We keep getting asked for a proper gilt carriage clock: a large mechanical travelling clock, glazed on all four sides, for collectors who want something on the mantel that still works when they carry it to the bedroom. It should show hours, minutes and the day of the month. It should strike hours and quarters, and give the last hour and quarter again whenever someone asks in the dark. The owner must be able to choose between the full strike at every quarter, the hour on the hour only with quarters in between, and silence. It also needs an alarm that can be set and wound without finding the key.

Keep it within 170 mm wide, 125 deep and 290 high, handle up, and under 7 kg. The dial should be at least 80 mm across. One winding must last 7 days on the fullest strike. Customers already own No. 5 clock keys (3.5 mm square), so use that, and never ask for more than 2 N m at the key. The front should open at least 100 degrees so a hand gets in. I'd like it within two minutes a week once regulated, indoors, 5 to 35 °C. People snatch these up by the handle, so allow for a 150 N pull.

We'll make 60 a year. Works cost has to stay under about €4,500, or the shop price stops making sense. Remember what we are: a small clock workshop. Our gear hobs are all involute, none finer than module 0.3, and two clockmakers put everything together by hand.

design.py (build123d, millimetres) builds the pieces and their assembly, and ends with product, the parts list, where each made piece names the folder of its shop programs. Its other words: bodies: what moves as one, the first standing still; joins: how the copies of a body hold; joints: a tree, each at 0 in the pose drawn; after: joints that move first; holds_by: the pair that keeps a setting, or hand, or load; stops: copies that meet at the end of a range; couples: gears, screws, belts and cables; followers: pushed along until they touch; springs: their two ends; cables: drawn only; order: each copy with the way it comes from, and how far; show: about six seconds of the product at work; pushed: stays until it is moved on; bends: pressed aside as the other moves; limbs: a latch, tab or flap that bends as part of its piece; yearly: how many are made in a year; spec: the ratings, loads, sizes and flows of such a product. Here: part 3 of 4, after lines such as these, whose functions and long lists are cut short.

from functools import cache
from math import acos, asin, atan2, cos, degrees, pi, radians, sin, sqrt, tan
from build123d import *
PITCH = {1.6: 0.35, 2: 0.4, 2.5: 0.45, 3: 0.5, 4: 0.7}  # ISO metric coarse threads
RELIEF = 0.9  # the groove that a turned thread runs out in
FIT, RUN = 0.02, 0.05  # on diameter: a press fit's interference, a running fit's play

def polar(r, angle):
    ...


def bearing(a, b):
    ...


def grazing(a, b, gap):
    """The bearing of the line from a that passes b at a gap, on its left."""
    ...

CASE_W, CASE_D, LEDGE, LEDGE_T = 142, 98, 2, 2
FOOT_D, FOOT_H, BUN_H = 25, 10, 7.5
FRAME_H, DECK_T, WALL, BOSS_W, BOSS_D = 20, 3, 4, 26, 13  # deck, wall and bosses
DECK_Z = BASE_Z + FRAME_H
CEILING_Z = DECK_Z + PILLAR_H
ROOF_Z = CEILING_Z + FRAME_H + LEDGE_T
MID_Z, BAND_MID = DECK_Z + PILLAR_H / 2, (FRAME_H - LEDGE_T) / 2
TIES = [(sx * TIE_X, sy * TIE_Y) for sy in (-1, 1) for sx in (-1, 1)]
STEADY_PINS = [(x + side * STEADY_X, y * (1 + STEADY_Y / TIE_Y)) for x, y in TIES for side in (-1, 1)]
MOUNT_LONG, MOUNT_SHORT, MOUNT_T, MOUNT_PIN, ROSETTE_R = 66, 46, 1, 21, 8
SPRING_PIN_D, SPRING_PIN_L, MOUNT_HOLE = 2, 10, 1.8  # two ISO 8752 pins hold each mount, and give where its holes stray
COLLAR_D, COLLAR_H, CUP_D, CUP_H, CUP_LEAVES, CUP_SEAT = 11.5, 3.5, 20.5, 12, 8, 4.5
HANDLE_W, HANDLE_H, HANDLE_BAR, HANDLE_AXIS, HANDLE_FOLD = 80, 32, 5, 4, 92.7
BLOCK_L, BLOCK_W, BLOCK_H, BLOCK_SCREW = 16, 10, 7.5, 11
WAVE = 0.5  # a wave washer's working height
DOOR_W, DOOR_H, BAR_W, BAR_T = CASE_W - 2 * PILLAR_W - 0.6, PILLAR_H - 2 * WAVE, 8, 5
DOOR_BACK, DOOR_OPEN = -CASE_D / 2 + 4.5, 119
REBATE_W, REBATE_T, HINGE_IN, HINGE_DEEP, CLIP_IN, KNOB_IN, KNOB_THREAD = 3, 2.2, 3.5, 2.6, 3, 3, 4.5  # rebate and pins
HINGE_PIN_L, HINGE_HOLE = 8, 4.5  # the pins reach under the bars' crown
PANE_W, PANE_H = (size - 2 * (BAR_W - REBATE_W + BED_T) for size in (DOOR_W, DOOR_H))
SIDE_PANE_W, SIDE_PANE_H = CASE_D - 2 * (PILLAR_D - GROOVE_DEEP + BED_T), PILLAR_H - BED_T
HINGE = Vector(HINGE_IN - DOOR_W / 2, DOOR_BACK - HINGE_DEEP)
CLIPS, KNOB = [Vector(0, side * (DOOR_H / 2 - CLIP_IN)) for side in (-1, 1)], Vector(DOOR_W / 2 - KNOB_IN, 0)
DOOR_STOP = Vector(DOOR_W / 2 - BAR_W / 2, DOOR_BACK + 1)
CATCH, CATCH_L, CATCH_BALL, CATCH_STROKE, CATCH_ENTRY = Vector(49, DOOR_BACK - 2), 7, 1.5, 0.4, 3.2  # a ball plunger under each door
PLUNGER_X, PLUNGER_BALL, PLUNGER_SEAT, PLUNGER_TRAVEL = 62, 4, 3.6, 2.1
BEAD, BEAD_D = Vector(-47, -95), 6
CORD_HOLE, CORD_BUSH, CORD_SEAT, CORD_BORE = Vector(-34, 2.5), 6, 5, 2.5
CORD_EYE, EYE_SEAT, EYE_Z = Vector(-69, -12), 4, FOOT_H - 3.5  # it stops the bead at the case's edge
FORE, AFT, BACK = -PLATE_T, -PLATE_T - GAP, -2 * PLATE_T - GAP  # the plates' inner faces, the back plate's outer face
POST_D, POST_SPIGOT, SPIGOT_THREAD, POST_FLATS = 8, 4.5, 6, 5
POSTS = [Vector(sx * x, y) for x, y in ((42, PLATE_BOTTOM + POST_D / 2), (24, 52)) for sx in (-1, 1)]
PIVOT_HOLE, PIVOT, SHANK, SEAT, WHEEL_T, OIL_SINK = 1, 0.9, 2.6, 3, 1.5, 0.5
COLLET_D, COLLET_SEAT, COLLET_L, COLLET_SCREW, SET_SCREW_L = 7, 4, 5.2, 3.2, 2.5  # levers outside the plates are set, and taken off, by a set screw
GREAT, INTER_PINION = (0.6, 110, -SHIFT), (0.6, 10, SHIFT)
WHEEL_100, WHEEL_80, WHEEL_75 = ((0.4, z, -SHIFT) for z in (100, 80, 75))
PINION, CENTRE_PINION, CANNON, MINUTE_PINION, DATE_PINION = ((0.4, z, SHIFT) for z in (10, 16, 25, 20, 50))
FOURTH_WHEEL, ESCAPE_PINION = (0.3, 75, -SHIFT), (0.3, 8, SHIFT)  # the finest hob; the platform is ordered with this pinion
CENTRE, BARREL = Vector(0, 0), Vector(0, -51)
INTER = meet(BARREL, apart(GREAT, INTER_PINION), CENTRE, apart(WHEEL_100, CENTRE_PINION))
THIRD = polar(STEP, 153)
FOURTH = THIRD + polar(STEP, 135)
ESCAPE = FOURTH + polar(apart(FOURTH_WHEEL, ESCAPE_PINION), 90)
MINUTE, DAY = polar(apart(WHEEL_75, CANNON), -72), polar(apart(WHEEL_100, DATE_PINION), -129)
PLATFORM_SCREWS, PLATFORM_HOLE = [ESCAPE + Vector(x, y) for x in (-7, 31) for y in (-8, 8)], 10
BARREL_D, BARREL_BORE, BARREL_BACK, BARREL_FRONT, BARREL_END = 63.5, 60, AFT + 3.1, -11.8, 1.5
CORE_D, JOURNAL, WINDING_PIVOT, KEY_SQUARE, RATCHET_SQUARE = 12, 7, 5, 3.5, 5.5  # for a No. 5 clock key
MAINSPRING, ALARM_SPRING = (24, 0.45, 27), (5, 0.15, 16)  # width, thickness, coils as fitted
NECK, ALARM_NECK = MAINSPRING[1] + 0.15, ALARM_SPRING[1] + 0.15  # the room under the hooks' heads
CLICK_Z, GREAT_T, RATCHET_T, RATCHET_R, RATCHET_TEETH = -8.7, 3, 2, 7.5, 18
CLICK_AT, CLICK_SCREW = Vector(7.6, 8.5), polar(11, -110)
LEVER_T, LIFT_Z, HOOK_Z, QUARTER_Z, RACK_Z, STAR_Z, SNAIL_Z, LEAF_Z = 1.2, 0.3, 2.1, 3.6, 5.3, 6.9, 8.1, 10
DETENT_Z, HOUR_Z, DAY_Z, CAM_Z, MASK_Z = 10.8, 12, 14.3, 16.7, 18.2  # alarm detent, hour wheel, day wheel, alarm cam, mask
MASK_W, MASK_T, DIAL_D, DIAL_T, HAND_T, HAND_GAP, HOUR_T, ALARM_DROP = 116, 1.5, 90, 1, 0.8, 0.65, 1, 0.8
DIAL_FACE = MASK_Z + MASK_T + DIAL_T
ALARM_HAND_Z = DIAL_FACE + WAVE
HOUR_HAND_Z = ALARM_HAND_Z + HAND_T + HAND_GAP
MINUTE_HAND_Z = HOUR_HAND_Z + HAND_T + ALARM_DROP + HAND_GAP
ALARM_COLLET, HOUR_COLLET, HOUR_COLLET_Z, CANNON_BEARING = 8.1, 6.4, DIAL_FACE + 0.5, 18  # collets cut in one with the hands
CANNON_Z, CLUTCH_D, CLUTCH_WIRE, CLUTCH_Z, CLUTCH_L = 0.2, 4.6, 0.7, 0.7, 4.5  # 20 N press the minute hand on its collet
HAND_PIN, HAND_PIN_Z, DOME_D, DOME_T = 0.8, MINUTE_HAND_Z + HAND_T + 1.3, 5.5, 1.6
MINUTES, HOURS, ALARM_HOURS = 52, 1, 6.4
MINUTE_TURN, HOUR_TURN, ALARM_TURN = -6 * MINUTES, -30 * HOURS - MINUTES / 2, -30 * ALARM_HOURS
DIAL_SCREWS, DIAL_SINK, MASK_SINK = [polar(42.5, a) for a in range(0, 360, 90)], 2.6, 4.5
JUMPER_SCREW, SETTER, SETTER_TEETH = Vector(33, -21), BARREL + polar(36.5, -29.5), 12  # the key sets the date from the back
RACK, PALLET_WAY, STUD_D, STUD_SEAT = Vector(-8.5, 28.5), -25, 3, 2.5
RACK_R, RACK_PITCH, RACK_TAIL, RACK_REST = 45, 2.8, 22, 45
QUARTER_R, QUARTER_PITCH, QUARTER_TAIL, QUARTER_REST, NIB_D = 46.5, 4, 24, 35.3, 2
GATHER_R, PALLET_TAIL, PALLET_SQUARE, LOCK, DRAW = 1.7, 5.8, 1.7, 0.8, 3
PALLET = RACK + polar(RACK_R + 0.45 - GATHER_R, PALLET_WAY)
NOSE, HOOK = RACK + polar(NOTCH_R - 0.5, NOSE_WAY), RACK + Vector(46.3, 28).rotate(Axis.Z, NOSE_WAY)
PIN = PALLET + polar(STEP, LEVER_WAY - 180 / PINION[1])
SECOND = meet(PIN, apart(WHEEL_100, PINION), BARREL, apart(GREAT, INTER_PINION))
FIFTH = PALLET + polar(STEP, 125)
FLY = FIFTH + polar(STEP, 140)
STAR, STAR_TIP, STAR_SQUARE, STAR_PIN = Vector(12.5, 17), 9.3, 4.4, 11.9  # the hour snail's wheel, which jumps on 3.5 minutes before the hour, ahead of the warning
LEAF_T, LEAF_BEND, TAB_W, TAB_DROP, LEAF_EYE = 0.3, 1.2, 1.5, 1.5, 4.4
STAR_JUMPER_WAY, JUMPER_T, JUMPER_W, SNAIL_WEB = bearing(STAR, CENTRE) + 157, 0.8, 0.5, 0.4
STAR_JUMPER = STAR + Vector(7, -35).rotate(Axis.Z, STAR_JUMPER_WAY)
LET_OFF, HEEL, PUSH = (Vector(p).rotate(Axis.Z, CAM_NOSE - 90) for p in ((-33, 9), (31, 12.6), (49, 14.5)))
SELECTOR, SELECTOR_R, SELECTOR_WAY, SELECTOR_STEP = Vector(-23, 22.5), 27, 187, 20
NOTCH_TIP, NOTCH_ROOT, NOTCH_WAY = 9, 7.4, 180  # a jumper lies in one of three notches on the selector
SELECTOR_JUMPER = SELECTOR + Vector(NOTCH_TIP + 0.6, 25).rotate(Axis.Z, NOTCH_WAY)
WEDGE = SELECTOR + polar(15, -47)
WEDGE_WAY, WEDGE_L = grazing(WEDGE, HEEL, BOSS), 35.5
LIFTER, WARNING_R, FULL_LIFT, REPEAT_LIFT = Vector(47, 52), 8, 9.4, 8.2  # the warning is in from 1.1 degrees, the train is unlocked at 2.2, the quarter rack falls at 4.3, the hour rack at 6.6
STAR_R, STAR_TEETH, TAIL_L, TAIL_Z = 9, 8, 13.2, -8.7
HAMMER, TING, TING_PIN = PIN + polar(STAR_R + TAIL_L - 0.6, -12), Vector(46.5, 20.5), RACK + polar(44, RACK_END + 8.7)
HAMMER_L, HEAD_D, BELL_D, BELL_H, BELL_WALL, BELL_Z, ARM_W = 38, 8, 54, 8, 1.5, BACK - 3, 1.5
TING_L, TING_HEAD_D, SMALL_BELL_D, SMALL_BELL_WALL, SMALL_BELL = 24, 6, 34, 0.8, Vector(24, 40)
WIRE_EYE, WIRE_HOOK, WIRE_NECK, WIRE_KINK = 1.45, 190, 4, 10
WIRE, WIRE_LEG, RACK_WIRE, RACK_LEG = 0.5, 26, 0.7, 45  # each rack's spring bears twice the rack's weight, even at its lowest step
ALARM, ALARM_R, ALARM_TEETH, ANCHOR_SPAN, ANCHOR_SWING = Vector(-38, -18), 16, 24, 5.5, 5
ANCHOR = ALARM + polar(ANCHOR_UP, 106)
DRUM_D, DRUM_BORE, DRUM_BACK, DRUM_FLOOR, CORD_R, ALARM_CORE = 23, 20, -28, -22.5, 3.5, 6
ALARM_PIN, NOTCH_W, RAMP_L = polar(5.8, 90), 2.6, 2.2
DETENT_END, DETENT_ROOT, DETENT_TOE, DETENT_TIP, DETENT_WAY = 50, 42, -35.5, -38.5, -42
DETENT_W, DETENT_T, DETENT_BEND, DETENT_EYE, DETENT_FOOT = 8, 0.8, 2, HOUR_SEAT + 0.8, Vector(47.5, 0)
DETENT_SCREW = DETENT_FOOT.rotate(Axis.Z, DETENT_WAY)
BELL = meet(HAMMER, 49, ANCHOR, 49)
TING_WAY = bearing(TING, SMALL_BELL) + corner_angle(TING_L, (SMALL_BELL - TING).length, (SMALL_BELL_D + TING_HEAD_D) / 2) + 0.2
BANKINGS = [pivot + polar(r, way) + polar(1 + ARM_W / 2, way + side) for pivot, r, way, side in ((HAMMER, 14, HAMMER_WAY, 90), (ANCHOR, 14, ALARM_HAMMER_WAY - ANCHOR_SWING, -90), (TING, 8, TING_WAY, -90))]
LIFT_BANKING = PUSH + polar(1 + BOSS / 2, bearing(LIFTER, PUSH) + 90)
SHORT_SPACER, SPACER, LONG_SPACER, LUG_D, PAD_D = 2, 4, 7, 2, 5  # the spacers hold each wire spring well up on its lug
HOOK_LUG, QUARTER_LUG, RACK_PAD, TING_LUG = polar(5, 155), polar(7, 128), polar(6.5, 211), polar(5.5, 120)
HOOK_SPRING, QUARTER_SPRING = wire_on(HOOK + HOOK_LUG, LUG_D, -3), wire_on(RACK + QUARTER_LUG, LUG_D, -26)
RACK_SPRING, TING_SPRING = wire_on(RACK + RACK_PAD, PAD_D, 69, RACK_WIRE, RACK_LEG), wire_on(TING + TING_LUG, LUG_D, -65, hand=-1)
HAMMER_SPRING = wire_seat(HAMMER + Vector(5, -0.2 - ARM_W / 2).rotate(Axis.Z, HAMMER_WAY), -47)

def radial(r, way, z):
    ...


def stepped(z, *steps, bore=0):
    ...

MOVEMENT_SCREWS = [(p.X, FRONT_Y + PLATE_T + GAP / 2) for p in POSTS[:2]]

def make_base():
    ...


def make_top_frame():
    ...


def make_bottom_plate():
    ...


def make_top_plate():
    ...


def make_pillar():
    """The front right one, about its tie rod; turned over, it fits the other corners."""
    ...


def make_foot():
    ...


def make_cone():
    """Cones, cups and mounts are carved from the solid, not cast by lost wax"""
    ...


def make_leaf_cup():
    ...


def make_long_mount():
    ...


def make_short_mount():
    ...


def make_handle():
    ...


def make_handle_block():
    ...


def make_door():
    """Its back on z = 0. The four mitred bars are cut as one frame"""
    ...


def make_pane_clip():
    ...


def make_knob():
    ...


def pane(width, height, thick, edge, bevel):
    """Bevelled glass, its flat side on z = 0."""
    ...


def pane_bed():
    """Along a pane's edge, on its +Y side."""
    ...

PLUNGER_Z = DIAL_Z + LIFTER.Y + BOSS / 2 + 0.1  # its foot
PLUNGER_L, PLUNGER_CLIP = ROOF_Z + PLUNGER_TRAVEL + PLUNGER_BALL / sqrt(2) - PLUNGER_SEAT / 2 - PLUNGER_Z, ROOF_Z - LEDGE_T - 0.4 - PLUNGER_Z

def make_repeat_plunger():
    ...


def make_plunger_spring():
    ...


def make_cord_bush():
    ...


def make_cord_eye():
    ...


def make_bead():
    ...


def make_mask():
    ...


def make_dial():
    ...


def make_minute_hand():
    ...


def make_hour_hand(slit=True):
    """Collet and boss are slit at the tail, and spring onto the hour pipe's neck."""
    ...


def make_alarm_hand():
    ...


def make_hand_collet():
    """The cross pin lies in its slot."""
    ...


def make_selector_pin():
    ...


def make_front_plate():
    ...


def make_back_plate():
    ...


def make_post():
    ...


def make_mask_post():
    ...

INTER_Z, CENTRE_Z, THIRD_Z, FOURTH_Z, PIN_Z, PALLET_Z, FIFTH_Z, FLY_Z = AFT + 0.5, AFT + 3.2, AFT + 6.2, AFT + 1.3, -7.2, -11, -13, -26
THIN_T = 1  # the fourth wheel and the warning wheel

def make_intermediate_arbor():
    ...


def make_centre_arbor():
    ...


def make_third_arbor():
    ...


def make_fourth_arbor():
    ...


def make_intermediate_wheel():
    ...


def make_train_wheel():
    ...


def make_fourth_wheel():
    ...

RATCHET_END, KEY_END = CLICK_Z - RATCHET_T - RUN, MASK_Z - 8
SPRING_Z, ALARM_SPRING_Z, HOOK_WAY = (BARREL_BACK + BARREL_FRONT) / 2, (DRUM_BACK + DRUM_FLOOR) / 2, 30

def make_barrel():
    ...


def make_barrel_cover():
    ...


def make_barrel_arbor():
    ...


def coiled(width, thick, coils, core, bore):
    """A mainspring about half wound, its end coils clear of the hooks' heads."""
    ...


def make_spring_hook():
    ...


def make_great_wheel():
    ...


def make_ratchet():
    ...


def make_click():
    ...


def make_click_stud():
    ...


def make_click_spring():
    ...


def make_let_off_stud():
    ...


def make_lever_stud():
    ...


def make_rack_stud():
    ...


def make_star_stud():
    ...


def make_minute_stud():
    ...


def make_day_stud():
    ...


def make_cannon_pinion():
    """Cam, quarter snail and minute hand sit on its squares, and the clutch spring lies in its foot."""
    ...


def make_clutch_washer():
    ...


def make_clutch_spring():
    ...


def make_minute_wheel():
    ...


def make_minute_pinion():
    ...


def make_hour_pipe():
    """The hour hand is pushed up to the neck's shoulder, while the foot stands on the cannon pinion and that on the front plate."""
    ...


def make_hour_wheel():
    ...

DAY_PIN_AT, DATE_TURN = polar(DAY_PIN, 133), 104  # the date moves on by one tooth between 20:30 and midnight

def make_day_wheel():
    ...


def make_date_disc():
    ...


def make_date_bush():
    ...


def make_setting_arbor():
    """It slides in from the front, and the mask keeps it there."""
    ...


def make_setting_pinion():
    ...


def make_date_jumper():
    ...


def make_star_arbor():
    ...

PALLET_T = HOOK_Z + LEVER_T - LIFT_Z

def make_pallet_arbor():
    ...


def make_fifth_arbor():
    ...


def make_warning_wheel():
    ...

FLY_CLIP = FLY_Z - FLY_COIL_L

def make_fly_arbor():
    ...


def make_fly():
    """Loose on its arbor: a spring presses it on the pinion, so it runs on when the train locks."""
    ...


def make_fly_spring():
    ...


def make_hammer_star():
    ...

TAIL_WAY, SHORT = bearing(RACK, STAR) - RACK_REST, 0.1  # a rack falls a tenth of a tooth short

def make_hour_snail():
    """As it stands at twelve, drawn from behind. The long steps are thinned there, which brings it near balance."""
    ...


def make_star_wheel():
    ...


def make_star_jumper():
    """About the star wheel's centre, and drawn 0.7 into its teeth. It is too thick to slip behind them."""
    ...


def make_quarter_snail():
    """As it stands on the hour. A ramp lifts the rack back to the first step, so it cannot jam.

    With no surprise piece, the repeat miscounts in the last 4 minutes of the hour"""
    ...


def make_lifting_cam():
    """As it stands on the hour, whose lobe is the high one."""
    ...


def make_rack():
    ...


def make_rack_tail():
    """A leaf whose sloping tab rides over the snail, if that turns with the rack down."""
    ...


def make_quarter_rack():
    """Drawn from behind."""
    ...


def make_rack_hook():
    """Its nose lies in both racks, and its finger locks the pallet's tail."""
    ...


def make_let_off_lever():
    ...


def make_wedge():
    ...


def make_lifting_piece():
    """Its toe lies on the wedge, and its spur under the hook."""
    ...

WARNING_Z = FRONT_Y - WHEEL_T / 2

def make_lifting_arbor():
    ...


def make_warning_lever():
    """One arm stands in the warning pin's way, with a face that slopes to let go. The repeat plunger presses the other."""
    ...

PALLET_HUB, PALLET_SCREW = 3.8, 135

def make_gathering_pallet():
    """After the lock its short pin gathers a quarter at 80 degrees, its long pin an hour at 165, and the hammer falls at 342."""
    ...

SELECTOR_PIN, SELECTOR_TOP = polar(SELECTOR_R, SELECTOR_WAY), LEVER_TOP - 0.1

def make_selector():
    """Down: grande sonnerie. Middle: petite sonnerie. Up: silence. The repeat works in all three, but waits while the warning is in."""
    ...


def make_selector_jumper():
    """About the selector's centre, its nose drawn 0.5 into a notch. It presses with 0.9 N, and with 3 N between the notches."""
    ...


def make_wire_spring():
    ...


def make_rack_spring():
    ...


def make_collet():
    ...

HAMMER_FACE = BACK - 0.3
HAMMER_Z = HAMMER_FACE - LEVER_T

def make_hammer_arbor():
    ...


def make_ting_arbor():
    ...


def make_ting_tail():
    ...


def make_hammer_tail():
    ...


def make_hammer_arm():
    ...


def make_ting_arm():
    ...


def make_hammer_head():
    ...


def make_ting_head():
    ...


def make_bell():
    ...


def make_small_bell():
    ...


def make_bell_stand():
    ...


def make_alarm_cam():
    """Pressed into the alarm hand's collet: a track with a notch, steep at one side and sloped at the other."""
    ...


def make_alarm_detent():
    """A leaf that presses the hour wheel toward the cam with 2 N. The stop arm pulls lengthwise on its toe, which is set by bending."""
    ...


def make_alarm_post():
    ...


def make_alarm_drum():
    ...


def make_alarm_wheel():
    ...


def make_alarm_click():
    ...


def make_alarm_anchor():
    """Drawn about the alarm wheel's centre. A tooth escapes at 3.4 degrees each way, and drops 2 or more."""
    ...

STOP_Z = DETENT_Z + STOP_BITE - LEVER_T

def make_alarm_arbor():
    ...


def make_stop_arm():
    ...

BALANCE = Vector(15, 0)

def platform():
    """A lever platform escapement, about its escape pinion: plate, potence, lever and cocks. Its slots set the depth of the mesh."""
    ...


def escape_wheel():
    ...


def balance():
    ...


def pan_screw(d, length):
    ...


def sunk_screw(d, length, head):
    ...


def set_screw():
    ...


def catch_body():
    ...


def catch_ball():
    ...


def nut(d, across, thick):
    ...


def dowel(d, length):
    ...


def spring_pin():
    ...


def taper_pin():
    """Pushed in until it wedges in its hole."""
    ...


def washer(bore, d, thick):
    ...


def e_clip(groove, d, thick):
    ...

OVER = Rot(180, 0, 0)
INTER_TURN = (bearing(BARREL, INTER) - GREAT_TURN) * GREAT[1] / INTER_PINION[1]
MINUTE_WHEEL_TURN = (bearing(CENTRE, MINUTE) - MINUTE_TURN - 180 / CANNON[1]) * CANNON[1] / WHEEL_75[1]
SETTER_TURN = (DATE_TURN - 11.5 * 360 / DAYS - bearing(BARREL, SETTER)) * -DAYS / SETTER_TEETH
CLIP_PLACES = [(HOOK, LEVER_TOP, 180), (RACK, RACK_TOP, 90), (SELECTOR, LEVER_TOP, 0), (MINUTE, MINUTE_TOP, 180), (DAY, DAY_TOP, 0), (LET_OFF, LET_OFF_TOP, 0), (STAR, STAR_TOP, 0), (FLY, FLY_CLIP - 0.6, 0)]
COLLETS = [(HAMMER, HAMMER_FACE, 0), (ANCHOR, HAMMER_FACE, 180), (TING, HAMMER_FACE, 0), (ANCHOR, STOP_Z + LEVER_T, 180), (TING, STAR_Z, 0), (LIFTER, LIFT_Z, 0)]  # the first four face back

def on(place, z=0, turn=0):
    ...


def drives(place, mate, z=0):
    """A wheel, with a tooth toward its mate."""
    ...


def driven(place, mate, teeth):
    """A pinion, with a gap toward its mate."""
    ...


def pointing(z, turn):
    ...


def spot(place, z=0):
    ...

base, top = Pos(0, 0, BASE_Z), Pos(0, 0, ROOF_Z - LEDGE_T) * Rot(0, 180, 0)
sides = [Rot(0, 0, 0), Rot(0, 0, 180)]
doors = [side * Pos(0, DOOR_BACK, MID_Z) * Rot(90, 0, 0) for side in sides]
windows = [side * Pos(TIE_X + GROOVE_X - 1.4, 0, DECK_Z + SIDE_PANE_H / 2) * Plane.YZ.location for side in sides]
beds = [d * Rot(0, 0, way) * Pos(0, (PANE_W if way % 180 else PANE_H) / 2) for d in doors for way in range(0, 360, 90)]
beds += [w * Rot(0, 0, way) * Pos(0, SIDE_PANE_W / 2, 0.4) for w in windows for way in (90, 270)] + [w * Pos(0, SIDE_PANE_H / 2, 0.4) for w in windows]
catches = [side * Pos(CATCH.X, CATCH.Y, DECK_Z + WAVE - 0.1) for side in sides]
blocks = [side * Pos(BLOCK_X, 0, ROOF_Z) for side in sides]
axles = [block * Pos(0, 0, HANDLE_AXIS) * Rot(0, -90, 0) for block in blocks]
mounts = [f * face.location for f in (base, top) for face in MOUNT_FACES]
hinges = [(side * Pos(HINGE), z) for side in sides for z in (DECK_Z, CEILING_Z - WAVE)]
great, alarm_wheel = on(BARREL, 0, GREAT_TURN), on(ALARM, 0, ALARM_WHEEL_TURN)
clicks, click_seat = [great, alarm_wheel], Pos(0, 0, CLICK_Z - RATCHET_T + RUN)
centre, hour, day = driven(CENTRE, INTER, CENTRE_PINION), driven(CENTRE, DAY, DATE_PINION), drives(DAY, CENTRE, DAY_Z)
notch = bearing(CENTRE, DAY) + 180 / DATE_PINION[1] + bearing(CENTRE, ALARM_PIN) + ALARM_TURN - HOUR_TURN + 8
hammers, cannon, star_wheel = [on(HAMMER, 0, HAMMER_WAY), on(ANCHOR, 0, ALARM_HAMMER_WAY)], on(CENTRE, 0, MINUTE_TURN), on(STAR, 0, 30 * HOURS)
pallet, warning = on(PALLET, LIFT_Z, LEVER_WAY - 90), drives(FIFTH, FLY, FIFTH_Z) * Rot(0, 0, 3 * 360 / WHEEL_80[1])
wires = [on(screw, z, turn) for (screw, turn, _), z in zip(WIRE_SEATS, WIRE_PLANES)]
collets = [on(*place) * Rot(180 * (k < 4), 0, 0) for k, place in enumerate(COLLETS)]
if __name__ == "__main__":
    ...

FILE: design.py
    set_screws = [c * radial(1 - RUN / 2 + SET_SCREW_L, 0, COLLET_SCREW).location for c in collets] + [pallet * radial((PALLET_SQUARE - FIT) / 2 + SET_SCREW_L, PALLET_SCREW, PALLET_T / 2).location]
    bells, lifter = [on(BELL), on(SMALL_BELL)], on(LIFTER)
    hooks = [great * radial(BARREL_BORE / 2 - NECK, -HOOK_WAY, SPRING_Z).location * OVER, great * radial(CORE_D / 2 + NECK, HOOK_WAY, SPRING_Z).location]
    hooks += [alarm_wheel * radial(DRUM_BORE / 2 - ALARM_NECK, HOOK_WAY, ALARM_SPRING_Z).location * OVER, alarm_wheel * radial(ALARM_CORE / 2 + ALARM_NECK, -HOOK_WAY, ALARM_SPRING_Z).location]
    screw_2x3, pin_2x4 = pan_screw(2, 3), dowel(2, 4)
    copies = lambda piece, places: [place * piece for place in places]

    assembly = Compound(children=[
        base * make_base(),  # Base-1
        top * make_top_frame(),  # Top frame-1
        Pos(0, 0, FOOT_H) * make_bottom_plate(),  # Bottom plate-1
        Pos(0, 0, ROOF_Z - LEDGE_T) * make_top_plate(),  # Top plate-1
        *copies(make_pillar(), [Pos(x, y, MID_Z) * Rot(180 * (y > 0), 180 * (x < 0), 0) for x, y in TIES]),  # Pillar

        *copies(dowel(2, 6), [Pos(*p, z - 3) for z in (DECK_Z, CEILING_Z) for p in STEADY_PINS]),  # Steady pin
        *copies(stepped(-34, (4, 0)), [Pos(*p, DECK_Z + 7) for p in TIES]),  # Lower tie rod
        *copies(stepped(-40, (4, 0)), [Pos(*p, CEILING_Z + 33) for p in TIES]),  # Upper tie rod
        *copies(make_foot(), [Pos(p) for p in TIES]),  # Foot
        *copies(make_leaf_cup(), [Pos(*p, ROOF_Z) * Rot(0, 0, 25) for p in TIES]),  # Leaf cup
        *copies(make_cone(), [Pos(*p, ROOF_Z + CUP_SEAT) for p in TIES]),  # Cone
        *copies(make_long_mount(), mounts[0:2] + mounts[4:6]),  # Long mount
        *copies(make_short_mount(), mounts[2:4] + mounts[6:8]),  # Short mount
        *copies(spring_pin(), [m * Pos(side * MOUNT_PIN, 0, MOUNT_HOLE - 0.1) for m in mounts for side in (-1, 1)]),  # Mount pin
        Pos(0, 0, ROOF_Z + HANDLE_AXIS) * Rot(90, 0, 0) * make_handle(),  # Handle-1
        *copies(make_handle_block(), blocks),  # Handle block
        *copies(dowel(2.5, 10), [a * Pos(0, 0, -4.5) for a in axles]),  # Handle pin
        *copies(washer(2.7, 6, WAVE), axles),  # Handle washer
        *copies(pan_screw(3, 6), [b * Pos(BLOCK_SCREW, 0, -LEDGE_T) * OVER for b in blocks]),  # Block screw
        *copies(make_door(), doors),  # Door

        *copies(pane(PANE_W, PANE_H, 3, 1.8, 8), doors),  # Door pane
        *copies(make_pane_clip(), [d * Pos(p.X, p.Y, -0.5) * Rot(0, 0, 180 * (p.Y > 0)) for d in doors for p in CLIPS]),  # Pane clip
        *copies(pan_screw(2, 5), [d * Pos(p.X, p.Y, -0.5) * OVER for d in doors for p in CLIPS]),  # Clip screw
        *copies(make_knob(), [d * Pos(KNOB.X, 0, BAR_T) for d in doors]),  # Knob
        *copies(dowel(2, HINGE_PIN_L), [p * Pos(0, 0, z + (WAVE - HINGE_PIN_L) / 2) for p, z in hinges]),  # Hinge pin
        *copies(washer(2.2, 5, WAVE), [p * Pos(0, 0, z) for p, z in hinges]),  # Hinge washer
        *copies(dowel(2, 6), [side * Pos(*tuple(DOOR_STOP)[:2], DECK_Z - DECK_T) for side in sides]),  # Door stop
        *copies(catch_body(), catches),  # Catch body
        *copies(catch_ball(), catches),  # Catch ball
        *copies(pane(SIDE_PANE_W, SIDE_PANE_H, 4, 2.5, 12), windows),  # Side pane
        *copies(pane_bed(), beds),  # Pane bed
        Pos(PLUNGER_X, 0, PLUNGER_Z) * make_repeat_plunger(),  # Repeat plunger-1
        Pos(PLUNGER_X, 0, PLUNGER_Z + PLUNGER_CLIP) * e_clip(1.5, 4, 0.4),  # Plunger clip-1
        Pos(PLUNGER_X, 0, CEILING_Z + DECK_T) * make_plunger_spring(),  # Plunger spring-1
        Pos(CORD_HOLE) * make_cord_bush(),  # Cord bush-1
        Pos(CORD_EYE) * make_cord_eye(),  # Cord eye-1
        Pos(BEAD.X, BEAD.Y, BEAD_D / 2) * Rot(0, 90, 0) * make_bead(),  # Bead-1
        on(CENTRE, FORE) * make_front_plate(),  # Front plate-1
        on(CENTRE, BACK) * make_back_plate(),  # Back plate-1
        *copies(make_post(), [on(p) for p in POSTS]),  # Post
        *copies(pan_screw(3, 6), [on(p, BACK) * OVER for p in POSTS]),  # Post screw
        *copies(pan_screw(3, 10), [Pos(*p, DECK_Z - DECK_T) * OVER for p in MOVEMENT_SCREWS]),  # Movement screw
        *copies(make_mask_post(), [on(p) for p in POSTS]),  # Mask post
        great * make_barrel(),  # Barrel-1
        great * make_barrel_cover(),  # Barrel cover-1
        great * make_barrel_arbor(),  # Barrel arbor-1
        great * Pos(0, 0, SPRING_Z) * coiled(*MAINSPRING, CORE_D, BARREL_BORE),  # Mainspring-1
        *copies(make_spring_hook(), hooks),  # Spring hook
        great * make_great_wheel(),  # Great wheel-1
        *copies(make_ratchet(), [c * Pos(0, 0, RATCHET_END) for c in clicks]),  # Ratchet
        great * click_seat * make_click(),  # Click-1
        alarm_wheel * click_seat * make_alarm_click(),  # Alarm click-1
        *copies(make_click_stud(), [c * Pos(CLICK_AT) for c in clicks]),  # Click stud
        *copies(make_click_spring(), [c * Pos(0, 0, CLICK_Z - 0.8) for c in clicks]),  # Click spring
        *copies(screw_2x3, [c * Pos(CLICK_SCREW.X, CLICK_SCREW.Y, CLICK_Z - 0.8) * OVER for c in clicks]),  # Click screw
        *copies(make_intermediate_arbor(), [driven(INTER, BARREL, INTER_PINION) * Rot(0, 0, INTER_TURN), driven(SECOND, BARREL, INTER_PINION) * Pos(0, 0, BACK) * OVER]),  # Intermediate arbor
        *copies(make_intermediate_wheel(), [drives(INTER, CENTRE, INTER_Z), drives(SECOND, PIN, BACK - INTER_Z - 2)]),  # Intermediate wheel
        centre * make_centre_arbor(),  # Centre arbor-1
        driven(THIRD, CENTRE, PINION) * make_third_arbor(),  # Third arbor-1
        driven(FOURTH, THIRD, PINION) * make_fourth_arbor(),  # Fourth arbor-1
        *copies(make_train_wheel(), [drives(CENTRE, THIRD, CENTRE_Z), drives(THIRD, FOURTH, THIRD_Z), drives(PIN, PALLET, PIN_Z), drives(PALLET, FIFTH, PALLET_Z)]),  # Train wheel
        drives(FOURTH, ESCAPE, FOURTH_Z) * make_fourth_wheel(),  # Fourth wheel-1
        on(ESCAPE) * platform(),  # Platform-1
        driven(ESCAPE, FOURTH, ESCAPE_PINION) * escape_wheel(),  # Escape wheel-1
        on(ESCAPE + BALANCE) * balance(),  # Balance-1
        *copies(pan_screw(2, 4), [on(p, BACK - 1.5) * OVER for p in PLATFORM_SCREWS]),  # Platform screw
        centre * make_clutch_washer(),  # Clutch washer-1
        on(CENTRE, CLUTCH_Z) * make_clutch_spring(),  # Clutch spring-1
        cannon * make_cannon_pinion(),  # Cannon pinion-1
        on(MINUTE) * make_minute_stud(),  # Minute stud-1
        driven(MINUTE, CENTRE, MINUTE_PINION) * make_minute_pinion(),  # Minute pinion-1
        drives(MINUTE, CENTRE, HOOK_Z - 0.2 - WHEEL_T) * Rot(0, 0, MINUTE_WHEEL_TURN) * make_minute_wheel(),  # Minute wheel-1
        hour * make_hour_pipe(),  # Hour pipe-1
        drives(CENTRE, MINUTE) * make_hour_wheel(),  # Hour wheel-1
        on(DAY) * make_day_stud(),  # Day stud-1
        day * make_day_wheel(),  # Day wheel-1
        day * Pos(DAY_PIN_AT.X, DAY_PIN_AT.Y, -0.3) * pin_2x4,  # Day pin-1
        *copies(e_clip(2.3, 6, 0.6), [on(*place) for place in CLIP_PLACES]),  # Stud clip
        on(BARREL, MASK_Z - 1.1, DATE_TURN) * make_date_disc(),  # Date disc-1
        on(BARREL) * make_date_bush(),  # Date bush-1
        on(SETTER) * make_setting_arbor(),  # Setting arbor-1
        on(SETTER, MASK_Z - 1.1, bearing(SETTER, BARREL) + SETTER_TURN) * make_setting_pinion(),  # Setting pinion-1
        on(CENTRE, MASK_Z - 0.8) * make_date_jumper(),  # Date jumper-1
        on(JUMPER_SCREW, MASK_Z + MASK_T) * sunk_screw(2, 5, MASK_SINK),  # Jumper screw-1
        on(JUMPER_SCREW, MASK_Z - 0.8) * OVER * nut(2, 4, 1.6),  # Jumper nut-1
        on(CENTRE, MASK_Z) * make_mask(),  # Mask-1
        *copies(sunk_screw(2, 5, MASK_SINK), [on(p, MASK_Z + MASK_T) for p in POSTS]),  # Mask screw
        on(CENTRE, MASK_Z + MASK_T) * make_dial(),  # Dial-1
        *copies(sunk_screw(1.6, 2.5, DIAL_SINK), [on(p, DIAL_FACE) for p in DIAL_SCREWS]),  # Dial screw
        on(CENTRE, 0, notch) * make_alarm_cam(),  # Alarm cam-1
        on(CENTRE, DIAL_FACE) * washer(ALARM_COLLET + 0.1, 9.5, WAVE),  # Alarm washer-1
        pointing(ALARM_HAND_Z, ALARM_TURN) * make_alarm_hand(),  # Alarm hand-1
        pointing(HOUR_HAND_Z, HOUR_TURN) * make_hour_hand(),  # Hour hand-1
        pointing(MINUTE_HAND_Z, MINUTE_TURN) * make_minute_hand(),  # Minute hand-1
        centre * Pos(0, 0, MINUTE_HAND_Z + HAND_T) * make_hand_collet(),  # Hand collet-1
        centre * radial(-2.5, 0, HAND_PIN_Z).location * taper_pin(),  # Hand pin-1
        driven(PIN, SECOND, PINION) * make_star_arbor(),  # Star arbor-1
        on(PIN, TAIL_Z, bearing(PIN, HAMMER) - 24) * make_hammer_star(),  # Hammer star-1
        driven(PALLET, PIN, PINION) * make_pallet_arbor(),  # Pallet arbor-1
        driven(FIFTH, PALLET, PINION) * make_fifth_arbor(),  # Fifth arbor-1
        warning * make_warning_wheel(),  # Warning wheel-1
        warning * Pos(WARNING_R, 0, THIN_T - 4) * pin_2x4,  # Warning pin-1
        driven(FLY, FIFTH, PINION) * make_fly_arbor(),  # Fly arbor-1
        on(FLY, FLY_Z, 80) * make_fly(),  # Fly-1
        on(FLY, FLY_CLIP) * make_fly_spring(),  # Fly spring-1
        pallet * make_gathering_pallet(),  # Gathering pallet-1
        *copies(make_lever_stud(), [on(HOOK), on(SELECTOR)]),  # Lever stud
        on(RACK) * make_rack_stud(),  # Rack stud-1
        on(LET_OFF) * make_let_off_stud(),  # Let off stud-1
        on(STAR) * make_star_stud(),  # Star stud-1
        on(HOOK, HOOK_Z) * make_rack_hook(),  # Rack hook-1
        lifter * make_lifting_arbor(),  # Lifting arbor-1
        on(LIFTER, WARNING_Z) * make_warning_lever(),  # Warning lever-1
        on(LIFTER, LIFT_Z) * make_lifting_piece(),  # Lifting piece-1
        on(LET_OFF, LIFT_Z) * make_let_off_lever(),  # Let off lever-1
        on(WEDGE, RUN, WEDGE_WAY) * make_wedge(),  # Wedge-1
        on(WEDGE, LIFT_Z) * dowel(2, 3),  # Wedge pin-1
        on(RACK, QUARTER_Z + LEVER_T) * OVER * make_quarter_rack(),  # Quarter rack-1
        on(RACK, QUARTER_Z + LEVER_T) * washer(3.2, 7, 0.5),  # Rack washer-1
        on(RACK, RACK_Z) * make_rack(),  # Rack-1

        on(RACK, LEAF_Z, TAIL_WAY) * make_rack_tail(),  # Rack tail-1
        on(RACK + RACK_PAD, LEAF_Z + LEAF_T) * pan_screw(2, 4),  # Tail screw-1
        cannon * Pos(0, 0, HOOK_Z) * make_lifting_cam(),  # Lifting cam-1
        cannon * Pos(0, 0, QUARTER_Z) * make_quarter_snail(),  # Quarter snail-1
        star_wheel * Pos(0, 0, STAR_Z) * make_star_wheel(),  # Star wheel-1
        star_wheel * Pos(0, 0, SNAIL_Z + WHEEL_T) * OVER * make_hour_snail(),  # Hour snail-1
        on(STAR, LONG_SPACER, STAR_JUMPER_WAY) * make_star_jumper(),  # Star jumper-1
        on(SELECTOR, HOOK_Z) * make_selector(),  # Selector-1
        on(SELECTOR, SPACER, NOTCH_WAY) * make_selector_jumper(),  # Selector jumper-1
        on(SELECTOR + SELECTOR_PIN) * make_selector_pin(),  # Selector pin-1
        *copies(make_wire_spring(), [*wires[:3], wires[3] * OVER]),  # Wire spring
        wires[4] * make_rack_spring(),  # Rack spring-1

        *copies(washer(2.2, 5, 0.3), [on(seat[0], z) for seat, z in ((HOOK_SPRING, SPACER + WIRE), (HAMMER_SPRING, HAMMER_FACE), (TING_SPRING, HAMMER_FACE), (RACK_SPRING, LONG_SPACER + RACK_WIRE))]),  # Spring washer
        on(QUARTER_SPRING[0]) * washer(2.2, 4, SHORT_SPACER),  # Short spacer-1
        *copies(washer(2.2, 4, SPACER), [on(HOOK_SPRING[0]), on(SELECTOR_JUMPER)]),  # Spring spacer
        *copies(washer(2.2, 4, LONG_SPACER), [on(RACK_SPRING[0]), on(STAR_JUMPER)]),  # Long spacer
        *copies(screw_2x3, [*[on(seat[0], HAMMER_FACE - WIRE) * OVER for seat in (HAMMER_SPRING, TING_SPRING)], on(DETENT_SCREW, DETENT_T)]),  # Spring screw
        on(QUARTER_SPRING[0], SHORT_SPACER + WIRE) * pan_screw(2, 5),  # Short screw-1
        *copies(pan_screw(2, 8), [on(HOOK_SPRING[0], SPACER + WIRE + 0.3), on(SELECTOR_JUMPER, SPACER + JUMPER_T)]),  # Spacer screw
        *copies(pan_screw(2, 10), [on(RACK_SPRING[0], LONG_SPACER + RACK_WIRE + 0.3), on(STAR_JUMPER, LONG_SPACER + JUMPER_T)]),  # Long screw
        hammers[0] * make_hammer_arbor(),  # Hammer arbor-1
        drives(HAMMER, PIN, TAIL_Z) * make_hammer_tail(),  # Hammer tail-1
        *copies(make_hammer_arm(), [h * Pos(0, 0, HAMMER_Z) for h in hammers]),  # Hammer arm
        *copies(make_hammer_head(), [h * Pos(HAMMER_L, 0) for h in hammers]),  # Hammer head
        on(TING) * make_ting_arbor(),  # Ting arbor-1
        on(TING, STAR_Z, grazing(TING, TING_PIN, LUG_D + 0.55)) * make_ting_tail(),  # Ting tail-1
        on(TING, HAMMER_Z, TING_WAY) * make_ting_arm(),  # Ting arm-1
        on(TING + polar(TING_L, TING_WAY)) * make_ting_head(),  # Ting head-1
        *copies(make_collet(), collets),  # Collet
        *copies(set_screw(), set_screws),  # Set screw
        *copies(pin_2x4, [on(p, BACK - 1.8) for p in BANKINGS] + [on(LIFT_BANKING, FORE + 0.3)]),  # Banking pin
        *copies(make_bell_stand(), [b * Pos(0, 0, BACK) for b in bells]),  # Bell stand
        on(BELL, BELL_Z) * OVER * make_bell(),  # Bell-1
        on(SMALL_BELL, BELL_Z) * OVER * make_small_bell(),  # Small bell-1
        *copies(washer(2.7, 6, WAVE), [b * Pos(0, 0, BELL_Z - BELL_H - WAVE) for b in bells]),  # Bell washer
        *copies(pan_screw(2.5, 14), [b * Pos(0, 0, BELL_Z - BELL_H - WAVE) * OVER for b in bells]),  # Bell screw
        hour * Pos(ALARM_PIN.X, ALARM_PIN.Y, CAM_Z - 3) * dowel(2, 3),  # Alarm pin-1
        on(CENTRE, 0, DETENT_WAY) * make_alarm_detent(),  # Alarm detent-1
        alarm_wheel * make_alarm_post(),  # Alarm post-1
        alarm_wheel * Pos(0, 0, ALARM_SPRING_Z) * OVER * coiled(*ALARM_SPRING, ALARM_CORE, DRUM_BORE),  # Alarm spring-1
        alarm_wheel * make_alarm_drum(),  # Alarm drum-1
        alarm_wheel * make_alarm_wheel(),  # Alarm wheel-1
        on(ALARM, TAIL_Z, bearing(ALARM, ANCHOR) - 90) * make_alarm_anchor(),  # Alarm anchor-1
        hammers[1] * make_alarm_arbor(),  # Alarm arbor-1
        on(ANCHOR, STOP_Z, DETENT_WAY) * make_stop_arm(),  # Stop arm-1
    ])


# ---- The product
def made(material, finish, names, **more):
    return {n: {"folder": n.lower().replace(" ", "_"), "material": material, "finish": finish, **more} | ({"threads": THREADS[n]} if n in THREADS else {}) for n in names.split(", ")}


def bought(name, names, **more):
    return {n: {"bought": name, **more} for n in names.split(", ")}


def named(text):
    """Copies from a list such as "Foot-1..4, Base": a name without a number is the first copy."""
    out = []
    for item in text.split(", "):
        name, _, numbers = item.partition("-")
        first, _, last = (numbers or "1").partition("..")
        out += [f"{name}-{k}" for k in range(int(first), int(last or first) + 1)]
    return out


def pressed(host, guests):
    return [[guest, *named(host), "press"] for guest in named(guests)]


CW, CCW = [0, 1, 0], [0, -1, 0]
FRONT, REAR, ABOVE, BELOW, LEFT, RIGHT = CCW, CW, [0, 0, 1], [0, 0, -1], [-1, 0, 0], [1, 0, 0]


def arbor(name, place, axis=CW, z=FORE, **more):
    return {"name": name, "type": "hinge", "on": "frame", "moves": name, "at": spot(place, z), "axis": axis, **more}


def mesh(follows, drive, a, b, pinion_copy, wheel_copy):
    return {"follows": follows, "drive": drive, "ratio": -a[1] / b[1], "between": named(f"{pinion_copy}, {wheel_copy}")}


def stops(joint, *ends):
    return [{"joint": joint, "at": value, "between": named(pair)} for value, pair in ends]


def until(hours, minutes):
    return (hours - HOURS + (minutes - MINUTES) / 60) * 360 * INTER_PINION[1] * CENTRE_PINION[1] / GREAT[1] / WHEEL_100[1]


def steady(seconds, **move):
    return {"move": move, "seconds": seconds, "steady": True}


def racks(hours, quarters):
    return {"rack": hours * RACK_PITCH, "quarter rack": quarters * QUARTER_PITCH}


def blow(turns, hours, quarters):
    """One turn of the pallet, with so many hours and quarters left to strike."""
    drawn, left = racks(hours - 1.24, quarters - 1.17), (max(hours - 1, 0), quarters - (hours == 0))
    before, after = (HOOK_FREES[(h > 0) + (h + q > 0)] for h, q in ((hours, quarters), left))
    moves = [(0.1, 50, {}), (0.12, 118, {"quarter rack": drawn["quarter rack"]}), (0.18, 212, {"rack": drawn["rack"]}), (0.05, 240, {}), (0.25, 350, racks(left[0] - SHORT, left[1] - SHORT) | {"hook": after})]
    return [steady(seconds, **{"strike": 360 * turns + way, "hook": before} | move) for seconds, way, move in moves]


def put(names, way, travel=75):
    return [{"put": [n], "from": way, "travel": travel} for n in named(names)]


def group(name, first, *steps):
    return [{"group": name, "steps": [{"put": named(first)}, *sum(steps, [])]}]


def fit(name, way):
    return [{"put": ["@" + name], "from": way, "travel": 210 if way == ABOVE else 75}]


def sub(name, way, first, *steps):
    """Built aside, then put in."""
    return group(name, first, *steps) + fit(name, way)


def wheel_on(name, arbor, wheels, way):
    return sub(name, FRONT, arbor, put(wheels, way))


def click_work(wheel, pawl, k):
    return sub(f"click work {k}", FRONT, wheel, put(f"{pawl}, Click stud-{k}, Click spring-{k}, Click screw-{k}", REAR))


def outward(angle):
    return [cos(radians(angle)), 0, sin(radians(angle))]


def wound(name):
    return [{"put": named(name), "in_place": "wound"}]


def clip(k):
    """Pushed into its groove from the side."""
    return [{"put": [f"Stud clip-{k}"], "path": [[-4.5 * c for c in outward(CLIP_PLACES[k - 1][2])], [0, -40 if k < 8 else 40, 0]]}]


def clamped(k, arm, way, *more):
    """A lever on its collet, set on its arbor."""
    side = REAR if k > 4 else FRONT
    return sub(f"collet {k}", way, f"Collet-{k}", put(arm, side), *more) + put(f"Set screw-{k}", outward(COLLETS[k - 1][2]), 20)


def hook_in(k, angle, mouth):
    """Pressed into a barrel's wall from inside."""
    return [{"put": [f"Spring hook-{k}"], "path": [[-3 * c for c in outward(angle)], [30 * c for c in mouth]]}]


def door_in(k, out, back):
    glazing = put(f"Pane bed-{4 * k - 3}..{4 * k}, Door pane-{k}, Pane clip-{2 * k - 1}..{2 * k}, Clip screw-{2 * k - 1}..{2 * k}", back)
    return group(f"door {k}", f"Door-{k}", put(f"Knob-{k}", out), glazing) + [{"put": [f"@door {k}"], "path": [[0, 0, 5], [30 * c for c in out]]}]


def mounts_on(frame, ways):
    names = named(f"Long mount-{2 * frame + 1}..{2 * frame + 2}, Short mount-{2 * frame + 1}..{2 * frame + 2}")
    return [step for k, (name, way) in enumerate(zip(names, ways), 4 * frame) for step in put(f"Mount pin-{2 * k + 1}..{2 * k + 2}, {name}", way)]


def wire_ends(seat, z, body):
    screw, turn, tip = seat
    return {"from": ["frame", spot(screw + polar(WIRE_EYE, turn + (WIRE_HOOK + 90) * (-1 if body == "ting" else 1)), z)], "to": [body, spot(tip, z)]}


def click_joint(name, wheel, place, turn):
    return {"name": name, "type": "hinge", "on": wheel, "moves": name, "at": spot(place + CLICK_AT.rotate(Axis.Z, turn), CLICK_Z - 1), "axis": CCW, "range": [0, 9]}


def hook_way(place, turn, r, z):
    return spot(place + polar(r, turn), z)


def thread(d, start, end, male=False, place=CENTRE):
    return {"male": male, "d": d, "pitch": PITCH[d], "from": [place.X, place.Y, start], "to": [place.X, place.Y, end]}


THREADS = {  # between made pieces
    "Knob": [thread(2, -RELIEF, -KNOB_THREAD, True)], "Door": [thread(2, 0, BAR_T, place=KNOB)],
    "Mask post": [thread(3, -1.3, -SPIGOT_THREAD, True)], "Post": [thread(3, -0.2, -6)],
}
HOOK_FREES = (0, 4.3, 7.4)  # the hook's lift that frees no rack, the quarter rack, both
REPEATING = {"lift": REPEAT_LIFT, "hook": 9.4}
CATCH_NAME = "ball plunger M3 x 7, slot, steel, 1.5 to 3 N"
product = {
    "name": "Carriage clock",
    "yearly": 60,
    "pieces": {
        **made("brass C360", "gold", "Base, Top frame, Pillar, Foot, Leaf cup, Cone, Long mount, Short mount, Handle, Handle block, Door, Knob, Bead, Cord bush, Cord eye, Mask, Date bush"),  # those cut from sheet are of engraving brass
        **made("alloy steel 42CrMo4", "gold", "Selector pin"),
        **made("brass C260", "gold", "Bottom plate, Top plate, Pane clip"),
        **made("brass C360", "silver", "Dial, Date disc"),
        **made("brass C360", "brass", "Front plate, Back plate, Post, Mask post, Barrel, Barrel cover, Great wheel, Cannon pinion, Minute pinion, Hour pipe, Hour wheel, Alarm cam, Alarm drum, Alarm wheel, Fly, Lifting cam, Quarter snail, Hour snail, Hammer head, Ting head, Collet, Bell stand"),
        **made("brass C260", "brass", "Intermediate wheel, Train wheel, Fourth wheel, Warning wheel, Minute wheel, Day wheel, Setting pinion"),
        **made("spring steel", "steel", "Hammer arm"),
        **made("brass C260", "brass", "Ting arm"),
        **made("phosphor bronze", "bronze", "Bell, Small bell"),
        **made("tool steel O1", "steel", "Intermediate arbor, Centre arbor, Third arbor, Fourth arbor, Star arbor, Pallet arbor, Fifth arbor, Fly arbor"),
        **made("alloy steel 42CrMo4", "steel", "Barrel arbor, Spring hook, Ratchet, Click stud, Lever stud, Rack stud, Let off stud, Star stud, Minute stud, Day stud, Gathering pallet, Selector, Wedge, Lifting piece, Warning lever"),
        **made("alloy steel 42CrMo4", "steel", "Star wheel, Hammer star, Hammer tail, Ting tail, Hammer arbor, Ting arbor, Lifting arbor, Setting arbor, Alarm arbor, Alarm post, Stop arm"),
        **made("case-hardening steel 16MnCr5", "steel", "Click, Rack, Quarter rack, Rack hook, Let off lever, Alarm anchor"),
        **made("steel C45", "blackened steel", "Minute hand, Hour hand, Alarm hand, Repeat plunger"),
        **made("stainless steel 303", "steel", "Hand collet, Clutch washer"),
        **made("spring steel", "steel", "Click spring, Date jumper, Star jumper, Rack tail, Wire spring, Rack spring, Selector jumper", flexible=True),
        **made("phosphor bronze", "bronze", "Alarm detent", flexible=True),
        **made("spring steel", "steel", "Plunger spring, Clutch spring, Fly spring"),
        **made("case-hardening steel 16MnCr5", "steel", "Alarm click"),
        **bought("bevelled glass 101.4 x 156 x 3", "Door pane", finish="clear", material="glass"),
        **bought("bevelled glass 81 x 168 x 4", "Side pane", finish="clear", material="glass"),
        **bought("self-adhesive cork strip 1 x 2, cut to 80", "Pane bed", finish="cork", material="cork"),
        **bought("lever platform escapement 44 x 22, 18000 beats an hour, slotted, pinion of 8 to order: module 0.3, 20 degrees, shift 0.4", "Platform, Escape wheel, Balance", finish="brass", material="brass"),
        **bought(CATCH_NAME, "Catch body", finish="blackened steel", material="mild steel", grams=0.29, threads=[thread(3, -CATCH_L, 0, True)]),  # set from below, with thread lock
        **bought(CATCH_NAME, "Catch ball", finish="hardened steel", material="hardened steel", grams=0.014),
        **bought("hole-end mainspring 24 x 0.45 x 3050", "Mainspring", finish="blackened steel", material="spring steel", flexible=True),
        **bought("hole-end mainspring 5 x 0.15 x 650", "Alarm spring", finish="blackened steel", material="spring steel", flexible=True),
        **bought("ROD M4x34", "Lower tie rod"), **bought("ROD M4x40", "Upper tie rod"),
        **bought("ISO7045 M3x6", "Block screw, Post screw"), **bought("ISO7045 M2.5x14", "Bell screw"), **bought("ISO7045 M3x10", "Movement screw"),
        **bought("ISO7045 M2x3", "Click screw, Spring screw"), **bought("ISO7045 M2x4", "Platform screw, Tail screw"), **bought("ISO7045 M2x5", "Short screw"), **bought("ISO7045 M2x10", "Long screw"),
        **bought("ISO7045 M2x5", "Clip screw", finish="brass"), **bought("ISO7045 M2x8", "Spacer screw"), **bought("ISO10642 M2x5", "Mask screw, Jumper screw", finish="gold"),
        **bought("slotted countersunk dial screw M1.6 x 2.5", "Dial screw", finish="silver", material="steel", threads=[thread(1.6, -0.5, -2.5, True)]),
        **bought("ISO4032 M2", "Jumper nut"), **bought("ISO4026 M2x2.5", "Set screw"),
        **bought("ISO2338 2x3", "Alarm pin, Wedge pin"), **bought("ISO2338 2x4", "Day pin, Banking pin, Warning pin"), **bought("ISO2338 2x6", "Door stop, Steady pin"), **bought("ISO2338 2x8", "Hinge pin"),
        **bought("slotted spring pin ISO 8752 2 x 10, heavy duty, 2.82 kN", "Mount pin", finish="oiled spring steel", material="spring steel", grams=0.146, flexible=True),
        **bought("tapered clock pin 0.7 to 0.86, cut to 5", "Hand pin", finish="steel", material="steel"), **bought("ISO2338 2.5x10", "Handle pin"),
        **bought("DIN137 M2", "Hinge washer"), **bought("DIN137 M2.5", "Handle washer, Bell washer"),
        **bought("wave spring washer 8.2 x 9.5 x 0.15, 10 N", "Alarm washer", finish="blackened steel", material="spring steel", flexible=True),
        **bought("ISO7089 M2", "Spring washer"), **bought("ISO7089 M3", "Rack washer"),
        **bought("round spacer M2 x 2, bore 2.2, outside 4, brass", "Short spacer", finish="brass", material="brass"),
        **bought("round spacer M2 x 4, bore 2.2, outside 4, brass", "Spring spacer", finish="brass", material="brass"),
        **bought("round spacer M2 x 7, bore 2.2, outside 4, brass", "Long spacer", finish="brass", material="brass"),
        **bought("DIN6799 2.3", "Stud clip"), **bought("DIN6799 1.5", "Plunger clip"),
    },

    "bodies": {name: named(copies) for name, copies in {
        "frame": "Base",
        "front door": "Door, Door pane, Pane bed-1..4, Pane clip-1..2, Clip screw-1..2, Knob",
        "back door": "Door-2, Door pane-2, Pane bed-5..8, Pane clip-3..4, Clip screw-3..4, Knob-2",
        "front catch": "Catch ball",
        "back catch": "Catch ball-2",
        "handle": "Handle, Handle pin-1..2",
        "repeat": "Repeat plunger, Plunger clip",
        "wind": "Barrel arbor, Ratchet, Spring hook-2",
        "click": "Click",
        "barrel": "Barrel, Barrel cover, Spring hook",
        "intermediate": "Intermediate arbor, Intermediate wheel",
        "centre": "Centre arbor, Train wheel, Cannon pinion, Lifting cam, Quarter snail, Minute hand, Clutch washer, Clutch spring, Hand collet, Hand pin",
        "third": "Third arbor, Train wheel-2",
        "fourth": "Fourth arbor, Fourth wheel",
        "escape": "Escape wheel",
        "balance": "Balance",
        "minute wheel": "Minute pinion, Minute wheel",
        "hour": "Hour pipe, Hour wheel, Hour hand, Alarm pin",
        "star wheel": "Star wheel, Hour snail",
        "day": "Day wheel, Day pin",
        "date": "Date disc",
        "date setter": "Setting arbor, Setting pinion",
        "great wheel": "Great wheel, Click stud, Click spring, Click screw",
        "second": "Intermediate arbor-2, Intermediate wheel-2",
        "star": "Star arbor, Train wheel-3, Hammer star",
        "strike": "Pallet arbor, Train wheel-4, Gathering pallet, Set screw-7",
        "fifth": "Fifth arbor, Warning wheel, Warning pin",
        "fly": "Fly arbor, Stud clip-8",
        "fly slip": "Fly",
        "hammer": "Hammer arbor, Hammer tail, Hammer arm, Hammer head, Collet, Set screw",
        "ting": "Ting arbor, Ting tail, Ting arm, Ting head, Collet-3, Collet-5, Set screw-3, Set screw-5",
        "let-off": "Let off lever",
        "wedge": "Wedge",
        "lift": "Lifting arbor, Warning lever, Lifting piece, Collet-6, Set screw-6",
        "hook": "Rack hook",
        "rack": "Rack, Rack tail, Tail screw",
        "quarter rack": "Quarter rack",
        "selector": "Selector, Selector pin, Wedge pin",
        "alarm hand": "Alarm cam, Alarm hand",
        "cord": "Alarm drum, Ratchet-2, Spring hook-3",
        "alarm wheel": "Alarm wheel, Click stud-2, Click spring-2, Click screw-2",
        "alarm click": "Alarm click",
        "alarm": "Alarm arbor, Alarm anchor, Stop arm, Hammer arm-2, Hammer head-2, Collet-2, Collet-4, Set screw-2, Set screw-4",
    }.items()},
    "joins": [
        *[[f"Mount pin-{2 * k + side}", host, "press"] for k, mount in enumerate(named("Long mount-1..2, Short mount-1..2, Long mount-3..4, Short mount-3..4")) for side in (1, 2) for host in (mount, "Base-1" if k < 4 else "Top frame-1")],
        *[[f"Pane bed-{k}", host, "glue"] for k, host in enumerate(["Door-1"] * 4 + ["Door-2"] * 4 + named("Pillar-2, Pillar-4, Pillar-3, Pillar, Side pane-1..2"), 1)],
        *pressed("Base", "Hinge pin, Hinge pin-3, Door stop-1..2, Steady pin-1..8, Cord bush"), *pressed("Top frame", "Hinge pin-2, Hinge pin-4, Steady pin-9..16"), *pressed("Bottom plate", "Cord eye"), *pressed("Handle", "Handle pin-1..2"),
        *pressed("Front plate", "Lever stud-1..2, Rack stud, Let off stud, Star stud, Minute stud, Day stud, Banking pin-4"), *pressed("Back plate", "Banking pin-1..3, Alarm post"), *pressed("Mask", "Date bush"),
        *pressed("Barrel", "Barrel cover, Spring hook"), *pressed("Barrel arbor", "Spring hook-2"), *pressed("Alarm drum", "Spring hook-3"), *pressed("Alarm post", "Spring hook-4"),
        *pressed("Great wheel", "Click stud"), *pressed("Alarm wheel", "Click stud-2"),
        *pressed("Intermediate arbor", "Intermediate wheel"), *pressed("Intermediate arbor-2", "Intermediate wheel-2"), *pressed("Centre arbor", "Train wheel"),
        *pressed("Third arbor", "Train wheel-2"), *pressed("Fourth arbor", "Fourth wheel"), *pressed("Star arbor", "Train wheel-3, Hammer star"),
        *pressed("Pallet arbor", "Train wheel-4"), *pressed("Fifth arbor", "Warning wheel"), *pressed("Warning wheel", "Warning pin"), *pressed("Centre arbor", "Hand pin"),
        *pressed("Cannon pinion", "Lifting cam, Quarter snail"), *pressed("Minute pinion", "Minute wheel"), *pressed("Hour pipe", "Hour wheel, Hour hand, Alarm pin"), *pressed("Star wheel", "Hour snail"),
        *pressed("Day wheel", "Day pin"), *pressed("Setting arbor", "Setting pinion"), *pressed("Alarm cam", "Alarm hand"), *pressed("Selector", "Selector pin, Wedge pin"),
        *pressed("Lifting arbor", "Warning lever"), *pressed("Hammer arbor", "Hammer tail"), *pressed("Alarm arbor", "Alarm anchor"),
        *[[arm, f"Collet-{k}", "press"] for k, arm in enumerate(named("Hammer arm-1..2, Ting arm, Stop arm, Ting tail, Lifting piece"), 1)],
        *pressed("Hammer arm", "Hammer head"), *pressed("Hammer arm-2", "Hammer head-2"), *pressed("Ting arm", "Ting head"),
    ],

    "joints": [
        *[{"name": n, "type": "hinge", "on": "frame", "moves": n, "at": [s * HINGE.X, s * HINGE.Y, MID_Z], "axis": BELOW, "range": [0, DOOR_OPEN], "holds_by": named(f"Catch ball-{k}, Door-{k}")} for n, s, k in (("front door", 1, 1), ("back door", -1, 2))],
        *[{"name": n, "type": "slide", "on": "frame", "moves": n, "at": [s * CATCH.X, s * CATCH.Y, DECK_Z], "axis": BELOW, "range": [0, CATCH_STROKE]} for n, s in (("front catch", 1), ("back catch", -1))],
        {"name": "handle", "type": "hinge", "on": "frame", "moves": "handle", "at": [0, 0, ROOF_Z + HANDLE_AXIS], "axis": RIGHT, "range": [-HANDLE_FOLD, HANDLE_FOLD], "holds_by": named("Handle washer, Handle")},
        {"name": "repeat", "type": "slide", "on": "frame", "moves": "repeat", "at": [PLUNGER_X, 0, ROOF_Z], "axis": BELOW, "range": [0, PLUNGER_TRAVEL], "after": {"lift": REPEAT_LIFT}},
        arbor("wind", BARREL), arbor("barrel", BARREL, z=BARREL_BACK), arbor("intermediate", INTER), arbor("centre", CENTRE), arbor("third", THIRD), arbor("fourth", FOURTH),
        arbor("escape", ESCAPE, z=BACK), arbor("balance", ESCAPE + BALANCE, z=BACK - 5), arbor("minute wheel", MINUTE, z=HOUR_Z),
        arbor("hour", CENTRE, FRONT, HOUR_Z, type="turn-slide", range={"slide": [0, ALARM_DROP]}), arbor("day", DAY, z=DAY_Z), arbor("date", BARREL, z=MASK_Z, holds_by=named("Date jumper, Date disc")),
